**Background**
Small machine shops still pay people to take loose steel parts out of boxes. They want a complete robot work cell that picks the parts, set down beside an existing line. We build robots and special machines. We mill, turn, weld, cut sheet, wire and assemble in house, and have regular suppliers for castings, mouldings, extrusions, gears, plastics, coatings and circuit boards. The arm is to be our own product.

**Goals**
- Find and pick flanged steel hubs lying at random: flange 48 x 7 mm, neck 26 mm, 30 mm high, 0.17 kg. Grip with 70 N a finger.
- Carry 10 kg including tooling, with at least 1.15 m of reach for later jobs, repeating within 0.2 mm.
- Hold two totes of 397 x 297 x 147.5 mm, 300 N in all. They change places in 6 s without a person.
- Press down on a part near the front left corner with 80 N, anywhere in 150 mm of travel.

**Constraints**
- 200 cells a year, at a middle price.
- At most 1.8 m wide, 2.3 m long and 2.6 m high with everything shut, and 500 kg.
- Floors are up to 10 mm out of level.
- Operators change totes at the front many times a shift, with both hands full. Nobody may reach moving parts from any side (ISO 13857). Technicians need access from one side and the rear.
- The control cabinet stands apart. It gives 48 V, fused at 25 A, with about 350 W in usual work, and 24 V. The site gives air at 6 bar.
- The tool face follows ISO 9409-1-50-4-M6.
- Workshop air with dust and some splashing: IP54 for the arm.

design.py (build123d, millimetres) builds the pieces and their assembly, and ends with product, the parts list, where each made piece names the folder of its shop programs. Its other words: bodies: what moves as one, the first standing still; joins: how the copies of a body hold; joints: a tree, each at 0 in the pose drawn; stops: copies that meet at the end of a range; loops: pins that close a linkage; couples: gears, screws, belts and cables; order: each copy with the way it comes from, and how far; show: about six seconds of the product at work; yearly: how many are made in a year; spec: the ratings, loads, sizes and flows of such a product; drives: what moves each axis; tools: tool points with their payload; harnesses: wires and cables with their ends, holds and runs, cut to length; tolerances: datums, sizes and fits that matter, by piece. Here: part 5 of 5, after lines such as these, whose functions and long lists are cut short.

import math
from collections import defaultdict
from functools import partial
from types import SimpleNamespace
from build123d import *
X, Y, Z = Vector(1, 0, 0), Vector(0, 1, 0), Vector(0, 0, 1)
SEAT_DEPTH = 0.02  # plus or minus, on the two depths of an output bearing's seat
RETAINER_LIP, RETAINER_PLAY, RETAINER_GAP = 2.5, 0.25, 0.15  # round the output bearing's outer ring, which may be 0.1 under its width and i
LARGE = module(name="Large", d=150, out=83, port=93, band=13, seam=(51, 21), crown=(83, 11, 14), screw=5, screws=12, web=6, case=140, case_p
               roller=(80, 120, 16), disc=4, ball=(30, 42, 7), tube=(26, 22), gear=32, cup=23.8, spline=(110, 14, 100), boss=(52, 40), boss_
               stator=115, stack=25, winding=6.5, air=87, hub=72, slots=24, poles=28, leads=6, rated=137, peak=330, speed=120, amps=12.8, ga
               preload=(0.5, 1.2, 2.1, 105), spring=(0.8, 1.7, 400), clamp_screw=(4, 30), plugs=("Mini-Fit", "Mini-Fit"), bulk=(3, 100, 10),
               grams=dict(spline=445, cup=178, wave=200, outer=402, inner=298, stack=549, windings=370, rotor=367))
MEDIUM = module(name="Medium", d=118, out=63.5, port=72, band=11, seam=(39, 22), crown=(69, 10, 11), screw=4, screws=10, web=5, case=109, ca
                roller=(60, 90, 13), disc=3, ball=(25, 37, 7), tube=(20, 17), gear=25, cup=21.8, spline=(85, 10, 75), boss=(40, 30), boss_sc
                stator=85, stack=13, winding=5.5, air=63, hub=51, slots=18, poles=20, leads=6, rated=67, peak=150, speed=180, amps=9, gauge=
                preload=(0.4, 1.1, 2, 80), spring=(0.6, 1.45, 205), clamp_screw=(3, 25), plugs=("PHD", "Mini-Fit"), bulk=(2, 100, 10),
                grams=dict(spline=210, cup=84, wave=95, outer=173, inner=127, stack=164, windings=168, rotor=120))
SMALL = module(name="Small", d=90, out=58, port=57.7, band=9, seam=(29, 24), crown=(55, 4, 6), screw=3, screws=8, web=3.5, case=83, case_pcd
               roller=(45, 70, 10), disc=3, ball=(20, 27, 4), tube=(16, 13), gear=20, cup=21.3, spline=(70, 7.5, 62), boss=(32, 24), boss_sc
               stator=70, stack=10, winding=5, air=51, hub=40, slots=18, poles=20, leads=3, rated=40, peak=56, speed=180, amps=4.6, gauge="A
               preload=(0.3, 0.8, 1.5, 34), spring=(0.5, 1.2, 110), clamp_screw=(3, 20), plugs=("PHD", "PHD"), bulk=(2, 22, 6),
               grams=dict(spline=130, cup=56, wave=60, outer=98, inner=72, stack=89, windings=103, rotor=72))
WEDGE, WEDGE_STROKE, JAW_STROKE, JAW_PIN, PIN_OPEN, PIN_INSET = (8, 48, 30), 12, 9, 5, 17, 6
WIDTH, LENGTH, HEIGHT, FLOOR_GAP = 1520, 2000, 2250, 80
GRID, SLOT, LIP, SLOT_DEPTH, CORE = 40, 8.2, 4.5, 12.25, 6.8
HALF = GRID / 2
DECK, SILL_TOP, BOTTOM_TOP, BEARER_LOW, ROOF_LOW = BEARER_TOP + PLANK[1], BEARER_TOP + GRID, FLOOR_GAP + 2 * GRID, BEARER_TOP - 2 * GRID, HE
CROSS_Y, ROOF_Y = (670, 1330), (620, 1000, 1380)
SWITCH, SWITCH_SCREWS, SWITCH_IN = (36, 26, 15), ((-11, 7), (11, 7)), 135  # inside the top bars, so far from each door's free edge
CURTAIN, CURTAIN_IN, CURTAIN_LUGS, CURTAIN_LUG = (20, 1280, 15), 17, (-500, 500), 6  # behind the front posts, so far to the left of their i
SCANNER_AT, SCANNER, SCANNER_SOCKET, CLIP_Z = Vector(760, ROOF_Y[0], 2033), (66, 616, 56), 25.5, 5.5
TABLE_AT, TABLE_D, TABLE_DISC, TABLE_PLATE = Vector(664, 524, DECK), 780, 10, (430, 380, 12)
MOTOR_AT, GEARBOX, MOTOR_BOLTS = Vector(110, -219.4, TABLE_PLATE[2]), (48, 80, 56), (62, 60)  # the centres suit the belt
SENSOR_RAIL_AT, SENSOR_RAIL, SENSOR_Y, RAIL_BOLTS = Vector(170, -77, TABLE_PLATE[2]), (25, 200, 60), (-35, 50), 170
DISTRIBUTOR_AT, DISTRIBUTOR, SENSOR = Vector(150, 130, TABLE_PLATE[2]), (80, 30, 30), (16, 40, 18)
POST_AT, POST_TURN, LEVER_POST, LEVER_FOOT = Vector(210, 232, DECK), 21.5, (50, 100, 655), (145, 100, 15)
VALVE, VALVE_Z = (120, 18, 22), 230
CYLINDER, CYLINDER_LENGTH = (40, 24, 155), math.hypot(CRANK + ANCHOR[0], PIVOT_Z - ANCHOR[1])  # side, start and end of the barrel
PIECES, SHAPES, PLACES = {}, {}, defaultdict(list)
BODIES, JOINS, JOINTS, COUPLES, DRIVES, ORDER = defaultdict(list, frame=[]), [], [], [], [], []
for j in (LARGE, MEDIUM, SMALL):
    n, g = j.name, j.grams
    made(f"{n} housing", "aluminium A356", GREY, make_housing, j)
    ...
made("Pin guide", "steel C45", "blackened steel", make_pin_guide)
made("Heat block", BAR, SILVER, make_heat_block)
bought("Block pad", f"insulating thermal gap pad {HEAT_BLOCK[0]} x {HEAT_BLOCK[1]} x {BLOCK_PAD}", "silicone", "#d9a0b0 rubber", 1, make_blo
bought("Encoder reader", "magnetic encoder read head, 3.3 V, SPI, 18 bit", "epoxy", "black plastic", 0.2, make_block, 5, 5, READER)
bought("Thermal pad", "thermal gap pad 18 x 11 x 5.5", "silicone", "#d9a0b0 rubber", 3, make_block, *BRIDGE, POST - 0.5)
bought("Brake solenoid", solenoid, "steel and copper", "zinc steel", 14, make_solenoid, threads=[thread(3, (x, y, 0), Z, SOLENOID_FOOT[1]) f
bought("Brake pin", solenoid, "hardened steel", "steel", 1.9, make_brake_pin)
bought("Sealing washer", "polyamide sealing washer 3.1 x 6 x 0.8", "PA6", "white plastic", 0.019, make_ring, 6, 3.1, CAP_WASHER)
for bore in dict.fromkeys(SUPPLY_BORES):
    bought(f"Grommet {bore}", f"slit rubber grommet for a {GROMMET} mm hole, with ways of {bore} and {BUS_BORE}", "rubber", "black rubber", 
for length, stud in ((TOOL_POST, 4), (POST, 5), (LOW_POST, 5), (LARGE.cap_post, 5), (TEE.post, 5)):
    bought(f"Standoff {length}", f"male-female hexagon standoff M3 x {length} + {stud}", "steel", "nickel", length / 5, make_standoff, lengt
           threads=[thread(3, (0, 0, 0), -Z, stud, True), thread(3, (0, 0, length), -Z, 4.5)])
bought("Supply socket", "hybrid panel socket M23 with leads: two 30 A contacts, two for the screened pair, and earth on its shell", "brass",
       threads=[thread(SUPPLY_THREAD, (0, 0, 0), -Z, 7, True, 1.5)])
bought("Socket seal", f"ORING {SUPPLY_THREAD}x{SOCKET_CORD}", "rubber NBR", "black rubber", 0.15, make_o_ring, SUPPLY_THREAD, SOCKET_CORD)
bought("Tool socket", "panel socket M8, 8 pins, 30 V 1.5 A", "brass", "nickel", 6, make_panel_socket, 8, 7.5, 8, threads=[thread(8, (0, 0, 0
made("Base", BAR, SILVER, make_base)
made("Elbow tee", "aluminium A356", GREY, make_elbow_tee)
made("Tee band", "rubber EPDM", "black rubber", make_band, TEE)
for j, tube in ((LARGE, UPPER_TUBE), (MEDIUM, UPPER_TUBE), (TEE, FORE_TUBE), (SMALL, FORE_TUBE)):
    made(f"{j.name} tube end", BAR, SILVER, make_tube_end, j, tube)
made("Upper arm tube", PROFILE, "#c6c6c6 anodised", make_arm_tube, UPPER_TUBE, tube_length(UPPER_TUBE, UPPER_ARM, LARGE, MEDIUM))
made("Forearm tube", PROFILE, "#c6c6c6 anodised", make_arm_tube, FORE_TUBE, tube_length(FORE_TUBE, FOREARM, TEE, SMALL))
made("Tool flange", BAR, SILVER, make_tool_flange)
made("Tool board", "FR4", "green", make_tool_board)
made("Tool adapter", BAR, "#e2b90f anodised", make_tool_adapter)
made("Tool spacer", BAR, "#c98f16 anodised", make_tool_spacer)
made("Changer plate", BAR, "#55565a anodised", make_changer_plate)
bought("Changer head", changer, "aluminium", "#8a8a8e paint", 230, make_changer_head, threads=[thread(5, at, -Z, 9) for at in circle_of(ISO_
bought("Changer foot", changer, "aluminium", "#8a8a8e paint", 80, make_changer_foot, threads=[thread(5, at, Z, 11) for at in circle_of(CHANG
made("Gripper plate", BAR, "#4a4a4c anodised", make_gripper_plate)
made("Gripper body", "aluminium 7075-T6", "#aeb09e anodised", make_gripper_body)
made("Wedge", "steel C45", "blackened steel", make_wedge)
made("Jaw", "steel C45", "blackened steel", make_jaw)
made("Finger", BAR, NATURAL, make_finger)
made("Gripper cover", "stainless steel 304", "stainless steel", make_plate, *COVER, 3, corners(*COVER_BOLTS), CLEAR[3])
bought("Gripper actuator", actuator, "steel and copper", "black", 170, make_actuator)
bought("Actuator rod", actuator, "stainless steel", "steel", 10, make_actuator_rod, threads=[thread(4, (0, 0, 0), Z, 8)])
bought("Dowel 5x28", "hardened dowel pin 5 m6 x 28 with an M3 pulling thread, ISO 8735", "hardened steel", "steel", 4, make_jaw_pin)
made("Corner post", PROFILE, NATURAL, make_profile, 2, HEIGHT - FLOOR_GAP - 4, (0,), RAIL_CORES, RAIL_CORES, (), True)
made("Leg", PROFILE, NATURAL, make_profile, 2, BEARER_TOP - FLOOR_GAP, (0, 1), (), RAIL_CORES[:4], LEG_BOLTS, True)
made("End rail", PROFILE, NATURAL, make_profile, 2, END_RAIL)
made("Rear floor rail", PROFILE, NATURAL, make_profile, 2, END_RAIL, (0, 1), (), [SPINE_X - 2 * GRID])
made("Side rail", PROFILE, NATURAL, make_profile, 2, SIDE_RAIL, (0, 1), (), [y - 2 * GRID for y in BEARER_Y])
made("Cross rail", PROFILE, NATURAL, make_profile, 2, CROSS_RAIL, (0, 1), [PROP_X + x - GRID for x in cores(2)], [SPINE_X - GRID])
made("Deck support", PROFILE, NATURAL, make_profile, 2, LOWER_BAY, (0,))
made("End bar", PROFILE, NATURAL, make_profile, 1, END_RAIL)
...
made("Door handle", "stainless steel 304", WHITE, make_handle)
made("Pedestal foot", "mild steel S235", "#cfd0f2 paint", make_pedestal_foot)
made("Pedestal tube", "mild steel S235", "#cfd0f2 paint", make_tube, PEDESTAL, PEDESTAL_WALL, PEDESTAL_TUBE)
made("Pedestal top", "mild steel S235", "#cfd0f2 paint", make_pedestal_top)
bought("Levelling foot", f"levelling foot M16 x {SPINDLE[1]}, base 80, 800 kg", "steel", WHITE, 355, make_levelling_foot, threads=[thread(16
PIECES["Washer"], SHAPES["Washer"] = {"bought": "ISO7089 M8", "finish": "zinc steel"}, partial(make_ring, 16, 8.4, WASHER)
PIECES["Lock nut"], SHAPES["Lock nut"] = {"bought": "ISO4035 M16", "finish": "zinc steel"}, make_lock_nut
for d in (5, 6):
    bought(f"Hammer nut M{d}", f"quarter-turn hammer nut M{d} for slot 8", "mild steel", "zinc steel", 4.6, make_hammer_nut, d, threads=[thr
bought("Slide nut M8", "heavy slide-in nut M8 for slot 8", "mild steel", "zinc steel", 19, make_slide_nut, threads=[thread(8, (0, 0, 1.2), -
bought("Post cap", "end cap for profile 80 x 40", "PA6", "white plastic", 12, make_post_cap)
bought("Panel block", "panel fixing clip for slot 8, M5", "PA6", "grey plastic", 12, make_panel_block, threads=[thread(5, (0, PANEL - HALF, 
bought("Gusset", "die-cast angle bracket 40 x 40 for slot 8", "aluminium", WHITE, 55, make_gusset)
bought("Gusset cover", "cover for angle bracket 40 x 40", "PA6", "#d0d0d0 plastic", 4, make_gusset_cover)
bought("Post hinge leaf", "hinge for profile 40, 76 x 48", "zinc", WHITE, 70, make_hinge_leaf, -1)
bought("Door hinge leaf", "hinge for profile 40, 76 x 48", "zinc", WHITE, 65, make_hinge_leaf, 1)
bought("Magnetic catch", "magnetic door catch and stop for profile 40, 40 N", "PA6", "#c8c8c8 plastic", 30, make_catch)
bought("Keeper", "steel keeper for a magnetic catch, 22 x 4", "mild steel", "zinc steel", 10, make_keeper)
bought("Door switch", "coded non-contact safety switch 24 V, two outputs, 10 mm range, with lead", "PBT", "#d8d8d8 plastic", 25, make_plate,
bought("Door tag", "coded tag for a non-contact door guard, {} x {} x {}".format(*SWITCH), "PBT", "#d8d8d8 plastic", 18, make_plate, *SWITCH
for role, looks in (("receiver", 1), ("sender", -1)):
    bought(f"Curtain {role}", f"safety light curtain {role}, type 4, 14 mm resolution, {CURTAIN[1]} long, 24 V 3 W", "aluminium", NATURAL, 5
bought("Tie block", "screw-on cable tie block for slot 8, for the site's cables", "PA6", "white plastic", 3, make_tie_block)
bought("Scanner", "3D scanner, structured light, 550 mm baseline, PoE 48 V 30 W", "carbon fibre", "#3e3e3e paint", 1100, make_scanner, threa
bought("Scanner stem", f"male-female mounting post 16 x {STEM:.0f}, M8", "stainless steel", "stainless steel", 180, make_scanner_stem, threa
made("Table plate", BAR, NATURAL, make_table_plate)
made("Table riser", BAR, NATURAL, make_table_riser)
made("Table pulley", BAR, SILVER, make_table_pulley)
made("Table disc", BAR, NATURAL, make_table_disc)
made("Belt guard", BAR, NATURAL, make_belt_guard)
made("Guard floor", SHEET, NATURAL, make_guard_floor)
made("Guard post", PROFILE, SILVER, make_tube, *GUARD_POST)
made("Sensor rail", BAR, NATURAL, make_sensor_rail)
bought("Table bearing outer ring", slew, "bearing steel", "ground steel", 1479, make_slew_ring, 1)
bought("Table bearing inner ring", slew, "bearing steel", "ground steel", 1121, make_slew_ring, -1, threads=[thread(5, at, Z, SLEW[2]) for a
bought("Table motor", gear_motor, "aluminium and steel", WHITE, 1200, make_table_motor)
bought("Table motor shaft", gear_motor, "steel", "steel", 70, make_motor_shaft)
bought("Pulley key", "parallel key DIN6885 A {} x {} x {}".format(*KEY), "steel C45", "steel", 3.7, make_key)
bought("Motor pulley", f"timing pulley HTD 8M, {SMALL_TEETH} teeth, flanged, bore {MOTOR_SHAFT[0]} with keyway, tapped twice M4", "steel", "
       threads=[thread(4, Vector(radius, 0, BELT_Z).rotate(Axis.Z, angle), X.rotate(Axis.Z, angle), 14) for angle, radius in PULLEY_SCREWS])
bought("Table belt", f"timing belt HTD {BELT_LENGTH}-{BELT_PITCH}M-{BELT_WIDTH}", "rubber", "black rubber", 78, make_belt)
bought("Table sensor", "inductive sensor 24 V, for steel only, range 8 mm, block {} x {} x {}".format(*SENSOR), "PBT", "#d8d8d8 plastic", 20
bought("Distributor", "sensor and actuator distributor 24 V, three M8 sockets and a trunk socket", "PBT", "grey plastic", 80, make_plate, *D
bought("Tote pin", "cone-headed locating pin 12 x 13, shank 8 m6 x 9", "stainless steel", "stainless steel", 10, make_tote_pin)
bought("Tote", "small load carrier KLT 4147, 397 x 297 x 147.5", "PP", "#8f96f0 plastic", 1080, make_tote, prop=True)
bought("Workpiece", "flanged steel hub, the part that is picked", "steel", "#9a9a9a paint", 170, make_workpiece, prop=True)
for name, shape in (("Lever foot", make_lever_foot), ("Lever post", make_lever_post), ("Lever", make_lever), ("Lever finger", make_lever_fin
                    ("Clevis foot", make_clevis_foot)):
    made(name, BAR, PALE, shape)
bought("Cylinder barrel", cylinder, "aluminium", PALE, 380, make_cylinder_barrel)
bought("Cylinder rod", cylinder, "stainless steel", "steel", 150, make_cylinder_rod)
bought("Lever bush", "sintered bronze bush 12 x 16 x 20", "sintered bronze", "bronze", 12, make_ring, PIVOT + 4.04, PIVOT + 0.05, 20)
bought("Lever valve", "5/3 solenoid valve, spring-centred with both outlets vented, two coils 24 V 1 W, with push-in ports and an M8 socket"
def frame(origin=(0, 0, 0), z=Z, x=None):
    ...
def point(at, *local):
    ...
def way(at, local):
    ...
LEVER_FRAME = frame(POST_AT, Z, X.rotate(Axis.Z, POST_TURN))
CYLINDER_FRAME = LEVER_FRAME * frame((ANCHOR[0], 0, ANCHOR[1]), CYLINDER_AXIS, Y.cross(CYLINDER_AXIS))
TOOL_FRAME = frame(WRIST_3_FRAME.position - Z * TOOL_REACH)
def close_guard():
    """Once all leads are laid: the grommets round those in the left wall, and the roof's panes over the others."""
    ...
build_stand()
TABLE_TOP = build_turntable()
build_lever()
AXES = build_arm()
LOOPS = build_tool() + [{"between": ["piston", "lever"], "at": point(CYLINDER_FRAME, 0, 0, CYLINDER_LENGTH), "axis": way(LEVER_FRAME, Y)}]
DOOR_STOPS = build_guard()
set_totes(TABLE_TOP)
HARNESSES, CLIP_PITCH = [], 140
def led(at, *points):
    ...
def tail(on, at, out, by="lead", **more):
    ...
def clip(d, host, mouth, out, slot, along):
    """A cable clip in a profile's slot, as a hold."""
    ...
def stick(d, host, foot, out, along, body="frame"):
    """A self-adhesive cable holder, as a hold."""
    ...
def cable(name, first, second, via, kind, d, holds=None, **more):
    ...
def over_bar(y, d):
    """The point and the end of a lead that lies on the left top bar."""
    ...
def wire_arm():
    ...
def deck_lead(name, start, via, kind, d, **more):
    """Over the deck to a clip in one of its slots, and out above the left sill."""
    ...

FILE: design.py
def wire_cell():
    at = frame(TABLE_AT)
    motor, rail, box = at * Pos(MOTOR_AT), at * Pos(SENSOR_RAIL_AT), at * Pos(DISTRIBUTOR_AT)
    three = lambda signal, amps: [["+24V", "1", "1", "brown", amps], ["0V", "3", "3", "blue", amps], [signal, "4", "4", "black", 0.01]]  # pins and colours of IEC 61076-2
    socket = lambda x: tail("Distributor-1", point(box, x, -DISTRIBUTOR[1] / 2, 12), -Y, "M8 3", keyed="by a numbered sleeve")
    cable("table motor lead", tail("Table motor-1", point(motor, -44, -81, 20), Y), socket(-22), [405, *led(motor, (-48, -30, 5), (-40, 50, 3), (-5, 130, 3), (15, 240, 4))], "3x0.34 grey cable", 4.2, cores=three("SPEED", 2.5))
    for k, (y, x, z, lengths) in enumerate(zip(SENSOR_Y, (0, 22), (24, 48), ((140, 90), (59, 85))), 1):
        hold = {"rail": stick(3, "Sensor rail-1", point(rail, -SENSOR_RAIL[0] / 2, 62 + 16 * k, z), -X, Y)}
        cable(f"table sensor {k} lead", tail(f"Table sensor-{k}", point(rail, -SENSOR[0] / 2, y, SENSOR_RAIL[2] + 5), -X), socket(x), [lengths[0], "rail", lengths[1]], "3x0.14 grey cable", 3, hold, cores=three(f"AT_{k}", 0.02))
    for harness in HARNESSES[-3:]:
        harness["after"] = "Distributor-1"
    deck_lead("table trunk", tail("Distributor-1", point(box, 0, DISTRIBUTOR[1] / 2, 12), Y, "M12 5"), [810, Vector(740, 800, DECK + 3), Vector(200, 935, DECK + 5)], "5x0.34 grey cable", 5,
              cores=three("SPEED", 2.6) + [["AT_1", "2", "2", "white", 0.01], ["AT_2", "5", "5", "grey", 0.01]])
    valve = LEVER_FRAME * Pos(0, LEVER_POST[1] / 2 + 11, VALVE_Z)
    for name, port_z, throttle_z, length in (("push hose", 22, CYLINDER[1] + 10, 190), ("pull hose", 0, CYLINDER[2] - 10, 335)):
        cable(name, tail("Lever valve-1", point(valve, -9, 0, port_z), way(valve, -X), "fitting"), tail("Cylinder barrel-1", point(CYLINDER_FRAME, 0, CYLINDER[0] / 2 + 10, throttle_z), way(CYLINDER_FRAME, Y), "fitting"),
              [length, point(CYLINDER_FRAME, 0, 70, throttle_z - 45)], "white PU hose 4x2.5", 4)
    deck_lead("air supply", tail("Lever valve-1", point(valve, -3, -4, -VALVE[0] / 2), -Z, "fitting"), [315, *led(valve, (-8, 8, 70 - VALVE_Z), (15, 100, 12 - VALVE_Z))], "white PU hose 4x2.5", 4)
    deck_lead("valve lead", tail("Lever valve-1", point(valve, 4, 5, -VALVE[0] / 2), -Z, "M8 4"), [335, *led(valve, (6, 18, 70 - VALVE_Z), (48, 138, 12 - VALVE_Z))], "3x0.25 grey cable", 4,
              cores=[["PUSH", "4", "4", "black", 0.05], ["PULL", "2", "2", "white", 0.05], ["0V", "3", "3", "blue", 0.05]])
    clips = {f"roof {k}": clip(6, "Scanner bar-1", (x, SCANNER_AT.Y + HALF, HEIGHT - HALF), Y, -X, -X) for k, x in enumerate(range(670, 100, -CLIP_PITCH), 1)}
    over, end = over_bar(SCANNER_AT.Y + HALF + CLIP_Z, 6)
    cable("scanner cable", tail("Scanner-1", SCANNER_AT + Vector(-12, SCANNER_SOCKET, SCANNER[2] + 15), Z, "M12 8"), end,
          [135, "roof 1", 140.5, "roof 2", 140.5, "roof 3", 140.5, "roof 4", 140.5, "roof 5", 120, over], "grey Cat6", 6, clips, amps=0.6)

def roof_lead(name, start, first, bar, y, face, reach, cores):
    """From a guard's unit, along the slot in a roof bar's face at y, and out over the left top bar."""
    spots = range(reach, 2 * GRID, -CLIP_PITCH)
    clips = {f"roof {k}": clip(5, bar, (x, y, HEIGHT - HALF), face, -X, -X) for k, x in enumerate(spots, 1)}
    via = [step for hold in clips for step in (CLIP_PITCH + 0.5, hold)][1:]
    over, end = over_bar(y + face.Y * CLIP_Z, 5)
    cable(name, start, end, [first, *via, spots[-1] + 8, over], f"{len(cores)}x0.34 grey cable", 5, clips, cores=cores)


def wire_guard():
    supply = [["+24V", "1", "1", "brown", 0.15], ["0V", "3", "3", "blue", 0.15]]
    channels = lambda net: supply + [[f"{net}_A", "2", "2", "white", 0.01], [f"{net}_B", "4", "4", "black", 0.01]]
    doors = (("near", -1, "Roof bar-5", ROOF_Y[1] - HALF, -Y, 1390, 140), ("far", 1, "Roof bar-5", ROOF_Y[1] + HALF, Y, 1390, 140), ("rear", -1, "End bar-4", LENGTH - GRID, -Y, 1250, 33.2))
    for k, (at, (door, side, bar, y, face, reach, first)) in enumerate(zip(PLACES["Door switch"], doors), 1):
        start = tail(f"Door switch-{k}", point(at, side * SWITCH[0] / 2, SWITCH_SCREWS[0][1], SWITCH[2] / 2), way(at, X * side))
        roof_lead(f"{door} door lead", start, first, bar, y, face, reach, channels(door.upper()))
    receiver, sender = (tail(f"Curtain {role}-1", point(PLACES[f"Curtain {role}"][0], -CURTAIN_IN, 0, CURTAIN_LUG + CURTAIN[2] / 2) + Z * CURTAIN[1] / 2, Z) for role in ("receiver", "sender"))
    roof_lead("curtain sender lead", sender, 85, "End bar-3", GRID, Y, 1390, supply)
    over, end = over_bar(receiver["at"].Y, 5)
    cable("curtain receiver lead", receiver, end, [134, receiver["at"] + Vector(16, 0, 52), over], "4x0.34 grey cable", 5, cores=channels("FRONT"))


wire_arm()
wire_cell()
wire_guard()
close_guard()


def copies(name):
    piece = SHAPES[name]()
    return [at * piece for at in PLACES[name]]


if __name__ == "__main__":
    assembly = Compound(children=[
        *copies("Large housing"),  # Large housing
        *copies("Large cap"),  # Large cap
        *copies("Large cap gasket"),  # Large cap gasket
        *copies("Large band"),  # Large band
        *copies("Large slide ring"),  # Large slide ring
        *copies("Large gear case"),  # Large gear case
        *copies("Large retainer"),  # Large retainer
        *copies("Large output flange"),  # Large output flange
        *copies("Large clamp disc"),  # Large clamp disc
        *copies("Large nut ring"),  # Large nut ring
        *copies("Large cable tube"),  # Large cable tube
        *copies("Large front plate"),  # Large front plate
        *copies("Large rotor shaft"),  # Large rotor shaft
        *copies("Large brake star"),  # Large brake star
        *copies("Large brake collar"),  # Large brake collar
        *copies("Large brake hub"),  # Large brake hub
        *copies("Large drive board"),  # Large drive board
        *copies("Large heat plate"),  # Large heat plate
        *copies("Large circular spline"),  # Large circular spline
        *copies("Large flexspline"),  # Large flexspline
        *copies("Large wave generator"),  # Large wave generator
        *copies("Large stator"),  # Large stator
        *copies("Large windings"),  # Large windings
        *copies("Large rotor"),  # Large rotor
        *copies("Large output bearing outer ring"),  # Large output bearing outer ring
        *copies("Large output bearing inner ring"),  # Large output bearing inner ring
        *copies("Large rotor bearing outer ring"),  # Large rotor bearing outer ring
        *copies("Large rotor bearing inner ring"),  # Large rotor bearing inner ring
        *copies("Large shaft seal"),  # Large shaft seal
        *copies("Large inner seal"),  # Large inner seal
        *copies("Large wave washer"),  # Large wave washer
        *copies("Large motor code ring"),  # Large motor code ring
        *copies("Large output code ring"),  # Large output code ring
        *copies("Large friction ring"),  # Large friction ring
        *copies("Large brake spring"),  # Large brake spring
        *copies("Large retaining ring"),  # Large retaining ring
        *copies("Medium housing"),  # Medium housing
        *copies("Medium cap"),  # Medium cap
        *copies("Medium cap gasket"),  # Medium cap gasket
        *copies("Medium band"),  # Medium band
        *copies("Medium slide ring"),  # Medium slide ring
        *copies("Medium gear case"),  # Medium gear case
        *copies("Medium retainer"),  # Medium retainer
        *copies("Medium output flange"),  # Medium output flange
        *copies("Medium clamp disc"),  # Medium clamp disc
        *copies("Medium nut ring"),  # Medium nut ring
        *copies("Medium cable tube"),  # Medium cable tube
        *copies("Medium front plate"),  # Medium front plate
        *copies("Medium rotor shaft"),  # Medium rotor shaft
        *copies("Medium brake star"),  # Medium brake star
        *copies("Medium brake collar"),  # Medium brake collar
        *copies("Medium brake hub"),  # Medium brake hub
        *copies("Medium drive board"),  # Medium drive board
        *copies("Medium heat plate"),  # Medium heat plate
        *copies("Medium circular spline"),  # Medium circular spline
        *copies("Medium flexspline"),  # Medium flexspline
        *copies("Medium wave generator"),  # Medium wave generator
        *copies("Medium stator"),  # Medium stator
        *copies("Medium windings"),  # Medium windings
        *copies("Medium rotor"),  # Medium rotor
        *copies("Medium output bearing outer ring"),  # Medium output bearing outer ring
        *copies("Medium output bearing inner ring"),  # Medium output bearing inner ring
        *copies("Medium rotor bearing outer ring"),  # Medium rotor bearing outer ring
        *copies("Medium rotor bearing inner ring"),  # Medium rotor bearing inner ring
        *copies("Medium shaft seal"),  # Medium shaft seal
        *copies("Medium inner seal"),  # Medium inner seal
        *copies("Medium wave washer"),  # Medium wave washer
        *copies("Medium motor code ring"),  # Medium motor code ring
        *copies("Medium output code ring"),  # Medium output code ring
        *copies("Medium friction ring"),  # Medium friction ring
        *copies("Medium brake spring"),  # Medium brake spring
        *copies("Medium retaining ring"),  # Medium retaining ring
        *copies("Small housing"),  # Small housing
        *copies("Small cap"),  # Small cap
        *copies("Small cap gasket"),  # Small cap gasket
        *copies("Small band"),  # Small band
        *copies("Small slide ring"),  # Small slide ring
        *copies("Small gear case"),  # Small gear case
        *copies("Small retainer"),  # Small retainer
        *copies("Small output flange"),  # Small output flange
        *copies("Small clamp disc"),  # Small clamp disc
        *copies("Small nut ring"),  # Small nut ring
        *copies("Small cable tube"),  # Small cable tube
        *copies("Small front plate"),  # Small front plate
        *copies("Small rotor shaft"),  # Small rotor shaft
        *copies("Small brake star"),  # Small brake star
        *copies("Small brake collar"),  # Small brake collar
        *copies("Small brake hub"),  # Small brake hub
        *copies("Small drive board"),  # Small drive board
        *copies("Small heat plate"),  # Small heat plate
        *copies("Small circular spline"),  # Small circular spline
        *copies("Small flexspline"),  # Small flexspline
        *copies("Small wave generator"),  # Small wave generator
        *copies("Small stator"),  # Small stator
        *copies("Small windings"),  # Small windings
        *copies("Small rotor"),  # Small rotor
        *copies("Small output bearing outer ring"),  # Small output bearing outer ring
        *copies("Small output bearing inner ring"),  # Small output bearing inner ring
        *copies("Small rotor bearing outer ring"),  # Small rotor bearing outer ring
        *copies("Small rotor bearing inner ring"),  # Small rotor bearing inner ring
        *copies("Small shaft seal"),  # Small shaft seal
        *copies("Small inner seal"),  # Small inner seal
        *copies("Small wave washer"),  # Small wave washer
        *copies("Small motor code ring"),  # Small motor code ring
        *copies("Small output code ring"),  # Small output code ring
        *copies("Small friction ring"),  # Small friction ring
        *copies("Small brake spring"),  # Small brake spring
        *copies("Small retaining ring"),  # Small retaining ring
        *copies("Pin guide"),  # Pin guide
        *copies("Heat block"),  # Heat block
        *copies("Block pad"),  # Block pad
        *copies("Encoder reader"),  # Encoder reader
        *copies("Thermal pad"),  # Thermal pad
        *copies("Brake solenoid"),  # Brake solenoid
        *copies("Brake pin"),  # Brake pin
        *copies("Sealing washer"),  # Sealing washer
        *copies("Grommet 5"),  # Grommet 5
        *copies("Grommet 3.3"),  # Grommet 3.3
        *copies("Grommet 1.5"),  # Grommet 1.5
        *copies("Standoff 5"),  # Standoff 5
        *copies("Standoff 6"),  # Standoff 6
        *copies("Standoff 8"),  # Standoff 8
        *copies("Standoff 14"),  # Standoff 14
        *copies("Standoff 25"),  # Standoff 25
        *copies("Supply socket"),  # Supply socket
        *copies("Socket seal"),  # Socket seal
        *copies("Tool socket"),  # Tool socket
        *copies("Base"),  # Base
        *copies("Elbow tee"),  # Elbow tee
        *copies("Tee band"),  # Tee band
        *copies("Large tube end"),  # Large tube end
        *copies("Medium tube end"),  # Medium tube end
        *copies("Tee tube end"),  # Tee tube end
        *copies("Small tube end"),  # Small tube end
        *copies("Upper arm tube"),  # Upper arm tube
        *copies("Forearm tube"),  # Forearm tube
        *copies("Tool flange"),  # Tool flange
        *copies("Tool board"),  # Tool board
        *copies("Tool adapter"),  # Tool adapter
        *copies("Tool spacer"),  # Tool spacer
        *copies("Changer plate"),  # Changer plate
        *copies("Changer head"),  # Changer head
        *copies("Changer foot"),  # Changer foot
        *copies("Gripper plate"),  # Gripper plate
        *copies("Gripper body"),  # Gripper body
        *copies("Wedge"),  # Wedge
        *copies("Jaw"),  # Jaw
        *copies("Finger"),  # Finger
        *copies("Gripper cover"),  # Gripper cover
        *copies("Gripper actuator"),  # Gripper actuator
        *copies("Actuator rod"),  # Actuator rod
        *copies("Dowel 5x28"),  # Dowel 5x28
        *copies("Corner post"),  # Corner post
        *copies("Leg"),  # Leg
        *copies("End rail"),  # End rail
        *copies("Rear floor rail"),  # Rear floor rail
        *copies("Side rail"),  # Side rail
        *copies("Cross rail"),  # Cross rail
        *copies("Deck support"),  # Deck support
        *copies("End bar"),  # End bar
        *copies("Side bar"),  # Side bar
        *copies("Roof bar"),  # Roof bar
        *copies("Scanner bar"),  # Scanner bar
        *copies("Mullion"),  # Mullion
        *copies("Floor spine"),  # Floor spine
        *copies("Deck spine"),  # Deck spine
        *copies("Strut"),  # Strut
        *copies("Door stile"),  # Door stile
        *copies("Meeting stile"),  # Meeting stile
        *copies("Side door rail"),  # Side door rail
        *copies("Rear door rail"),  # Rear door rail
        *copies("Deck plank"),  # Deck plank
        *copies("Pedestal plank"),  # Pedestal plank
        *copies("Deck edge"),  # Deck edge
        *copies("Left panel"),  # Left panel
        *copies("Left panel gasket"),  # Left panel gasket
        *copies("Rear panel"),  # Rear panel
        *copies("Rear panel gasket"),  # Rear panel gasket
        *copies("Left front pane"),  # Left front pane
        *copies("Left rear pane"),  # Left rear pane
        *copies("Roof pane"),  # Roof pane
        *copies("Side door pane"),  # Side door pane
        *copies("Rear door pane"),  # Rear door pane
        *copies("Left bay gasket"),  # Left bay gasket
        *copies("Side door gasket"),  # Side door gasket
        *copies("Rear door gasket"),  # Rear door gasket
        *copies("Lead grommet"),  # Lead grommet
        *copies("Arm cable grommet"),  # Arm cable grommet
        *copies("Roof washer"),  # Roof washer
        *copies("Floor panel"),  # Floor panel
        *copies("Front panel"),  # Front panel
        *copies("Foot plate"),  # Foot plate
        *copies("Door handle"),  # Door handle
        *copies("Pedestal foot"),  # Pedestal foot
        *copies("Pedestal tube"),  # Pedestal tube
        *copies("Pedestal top"),  # Pedestal top
        *copies("Levelling foot"),  # Levelling foot
        *copies("Washer"),  # Washer
        *copies("Lock nut"),  # Lock nut
        *copies("Hammer nut M5"),  # Hammer nut M5
        *copies("Hammer nut M6"),  # Hammer nut M6
        *copies("Slide nut M8"),  # Slide nut M8
        *copies("Post cap"),  # Post cap
        *copies("Panel block"),  # Panel block
        *copies("Gusset"),  # Gusset
        *copies("Gusset cover"),  # Gusset cover
        *copies("Post hinge leaf"),  # Post hinge leaf
        *copies("Door hinge leaf"),  # Door hinge leaf
        *copies("Magnetic catch"),  # Magnetic catch
        *copies("Keeper"),  # Keeper
        *copies("Door switch"),  # Door switch
        *copies("Door tag"),  # Door tag
        *copies("Curtain receiver"),  # Curtain receiver
        *copies("Curtain sender"),  # Curtain sender
        *copies("Tie block"),  # Tie block
        *copies("Scanner"),  # Scanner
        *copies("Scanner stem"),  # Scanner stem
        *copies("Table plate"),  # Table plate
        *copies("Table riser"),  # Table riser
        *copies("Table pulley"),  # Table pulley
        *copies("Table disc"),  # Table disc
        *copies("Belt guard"),  # Belt guard
        *copies("Guard floor"),  # Guard floor
        *copies("Guard post"),  # Guard post
        *copies("Sensor rail"),  # Sensor rail
        *copies("Table bearing outer ring"),  # Table bearing outer ring
        *copies("Table bearing inner ring"),  # Table bearing inner ring
        *copies("Table motor"),  # Table motor
        *copies("Table motor shaft"),  # Table motor shaft
        *copies("Pulley key"),  # Pulley key
        *copies("Motor pulley"),  # Motor pulley
        *copies("Table belt"),  # Table belt
        *copies("Table sensor"),  # Table sensor
        *copies("Distributor"),  # Distributor
        *copies("Tote pin"),  # Tote pin
        *copies("Tote"),  # Tote
        *copies("Workpiece"),  # Workpiece
        *copies("Lever foot"),  # Lever foot
        *copies("Lever post"),  # Lever post
        *copies("Lever"),  # Lever
        *copies("Lever finger"),  # Lever finger
        *copies("Cylinder bracket"),  # Cylinder bracket
        *copies("Clevis foot"),  # Clevis foot
        *copies("Cylinder barrel"),  # Cylinder barrel
        *copies("Cylinder rod"),  # Cylinder rod
        *copies("Lever bush"),  # Lever bush
        *copies("Lever valve"),  # Lever valve
        *copies("Button screw M8x20"),  # Button screw M8x20
        *copies("Cap screw M8x30"),  # Cap screw M8x30
        *copies("Button screw M6x12"),  # Button screw M6x12
        *copies("Countersunk screw M8x30"),  # Countersunk screw M8x30
        *copies("Button screw M6x16"),  # Button screw M6x16
        *copies("Button screw M5x16"),  # Button screw M5x16
        *copies("Button screw M5x12"),  # Button screw M5x12
        *copies("Cap screw M6x14"),  # Cap screw M6x14
        *copies("Cap screw M8x55"),  # Cap screw M8x55
        *copies("Dowel 8x16"),  # Dowel 8x16
        *copies("Cap screw M6x16"),  # Cap screw M6x16
        *copies("Cap screw M5x60"),  # Cap screw M5x60
        *copies("Set screw M4x10"),  # Set screw M4x10
        *copies("Cap screw M5x80"),  # Cap screw M5x80
        *copies("Button screw M3x25"),  # Button screw M3x25
        *copies("Cap screw M4x40"),  # Cap screw M4x40
        *copies("Countersunk screw M8x10"),  # Countersunk screw M8x10
        *copies("Dowel 6x12"),  # Dowel 6x12
        *copies("Countersunk screw M5x45"),  # Countersunk screw M5x45
        *copies("Dowel 4x12"),  # Dowel 4x12
        *copies("Cap screw M5x16"),  # Cap screw M5x16
        *copies("Dowel 12x100"),  # Dowel 12x100
        *copies("Button screw M8x40"),  # Button screw M8x40
        *copies("Cap screw M8x25"),  # Cap screw M8x25
        *copies("Dowel 8x26"),  # Dowel 8x26
        *copies("Cap screw M4x30"),  # Cap screw M4x30
        *copies("Cap screw M6x20"),  # Cap screw M6x20
        *copies("Dowel 3x16"),  # Dowel 3x16
        *copies("Countersunk screw M3x12"),  # Countersunk screw M3x12
        *copies("Cap screw M5x22"),  # Cap screw M5x22
        *copies("Cap screw M5x75"),  # Cap screw M5x75
        *copies("Dowel 2.5x8"),  # Dowel 2.5x8
        *copies("Cap screw M8x45"),  # Cap screw M8x45
        *copies("Button screw M3x5"),  # Button screw M3x5
        *copies("Set screw M2x4"),  # Set screw M2x4
        *copies("Cap screw M4x16"),  # Cap screw M4x16
        *copies("Cap screw M4x60"),  # Cap screw M4x60
        *copies("Cap screw M3x25"),  # Cap screw M3x25
        *copies("Cap screw M6x35"),  # Cap screw M6x35
        *copies("Cap screw M3x12"),  # Cap screw M3x12
        *copies("Cap screw M3x55"),  # Cap screw M3x55
        *copies("Cap screw M3x20"),  # Cap screw M3x20
        *copies("Cap screw M5x30"),  # Cap screw M5x30
        *copies("Cap screw M8x18"),  # Cap screw M8x18
        *copies("Countersunk screw M5x12"),  # Countersunk screw M5x12
        *copies("Dowel 4x6"),  # Dowel 4x6
        *copies("Countersunk screw M4x10"),  # Countersunk screw M4x10
        *copies("Countersunk screw M3x8"),  # Countersunk screw M3x8
        *copies("Button screw M3x6"),  # Button screw M3x6
        *copies("Button screw M4x35"),  # Button screw M4x35
        *copies("Cap screw M4x50"),  # Cap screw M4x50
        *copies("Cap screw M8x35"),  # Cap screw M8x35
        *copies("Button screw M5x25"),  # Button screw M5x25
        *copies("Countersunk screw M5x16"),  # Countersunk screw M5x16
        *copies("Cable holder 5"),  # Cable holder 5
        *copies("Cable holder 1.7"),  # Cable holder 1.7
        *copies("Cable holder 4.6"),  # Cable holder 4.6
        *copies("Cable holder 3"),  # Cable holder 3
        *copies("Cable clip 5"),  # Cable clip 5
        *copies("Cable clip 4"),  # Cable clip 4
        *copies("Cable clip 6"),  # Cable clip 6
    ])

def pose(*angles):
    return {axis.name: angle for axis, angle in zip(AXES, angles)}


def arm_first(entries, key):
    return sorted(entries, key=lambda entry: entry[key] not in [axis.name for axis in AXES])


def bearing_depth(j, end, shoulder):
    """From a piece's end face to its shoulder on the output bearing, both cut in one chucking."""
    return {"datums": [Vector(j.case_pcd / 2, 0, end)], "features": [{"at": Vector(j.roller[1] / 2 - 2, 0, shoulder), "place": SEAT_DEPTH}]}


TOLERANCES = {}
for j in (LARGE, MEDIUM, SMALL):
    TOLERANCES[f"{j.name} retainer"] = bearing_depth(j, j.roller_z + RETAINER_LIP, j.roller_z)
    TOLERANCES[f"{j.name} gear case"] = bearing_depth(j, j.roller_z + RETAINER_LIP + RETAINER_GAP, j.disc_z)

product = {
    "name": "Cobot bin-picking work cell",
    "yearly": 200,
    "pieces": PIECES,
    "bodies": BODIES,
    "joins": JOINS,
    "joints": arm_first(JOINTS, "name"),
    "stops": DOOR_STOPS,
    "loops": LOOPS,
    "couples": COUPLES,
    "drives": arm_first(DRIVES, "joint"),
    "tools": [{"on": "Tool flange-1", "at": TOOL_FRAME.position, "payload_kg": 10}],  # the arm's rating, of which the tool stack takes 2.3 kg; here both are counted
    "harnesses": HARNESSES,
    "tolerances": TOLERANCES,
    "order": ORDER,
    "show": [
        {"move": pose(-2.7, -6.7, 9.8, 3.1, 0, 2.7), "seconds": 0.5},
        {"move": pose(-2.7, 10.7, 18.3, 29, 0, 2.7), "seconds": 0.6},
        {"move": pose(-2.7, 14.3, 19, 33.3, 0, 2.7), "seconds": 0.3},
        {"move": {"grip": 8}, "seconds": 0.3},
        {"move": pose(-2.7, 10.7, 18.3, 29, 0, 2.7), "seconds": 0.3},
        {"move": pose(-2.7, -6.7, 9.8, 3.1, 0, 2.7), "seconds": 0.6},
        {"move": pose(-36, -4.2, 4.6, 0.4, 0, 126) | {"lever stroke": -22}, "seconds": 0.9},
        {"move": pose(-25.8, 13.8, 17.5, 40.3, 17.9, 117.3), "seconds": 0.7},
        {"move": {"grip": 0}, "seconds": 0.3},
        {"move": pose(-36, -4.2, 4.6, 0.4, 0, 126), "seconds": 0.6},
        {"move": pose(0, 0, 0, 0, 0, 0) | {"table": 180, "lever stroke": 58}, "seconds": 2},
    ],
    "spec": {
        "size": [None, None, HEIGHT],
        "grams": 465000,
        "volts": 48,
        "watts": 350,
        "work": [{"drive": "grip", "by": "motor", "out": "rear jaw", "travel": JAW_STROKE, "newtons": 70, "rated": 200}],
        "loads": [{"on": "Tool flange-1", "newtons": 100}, {"on": "Table disc-1", "newtons": 300}],
        "mates": [["Tool flange-1", "PCD 50"]],
    },
}
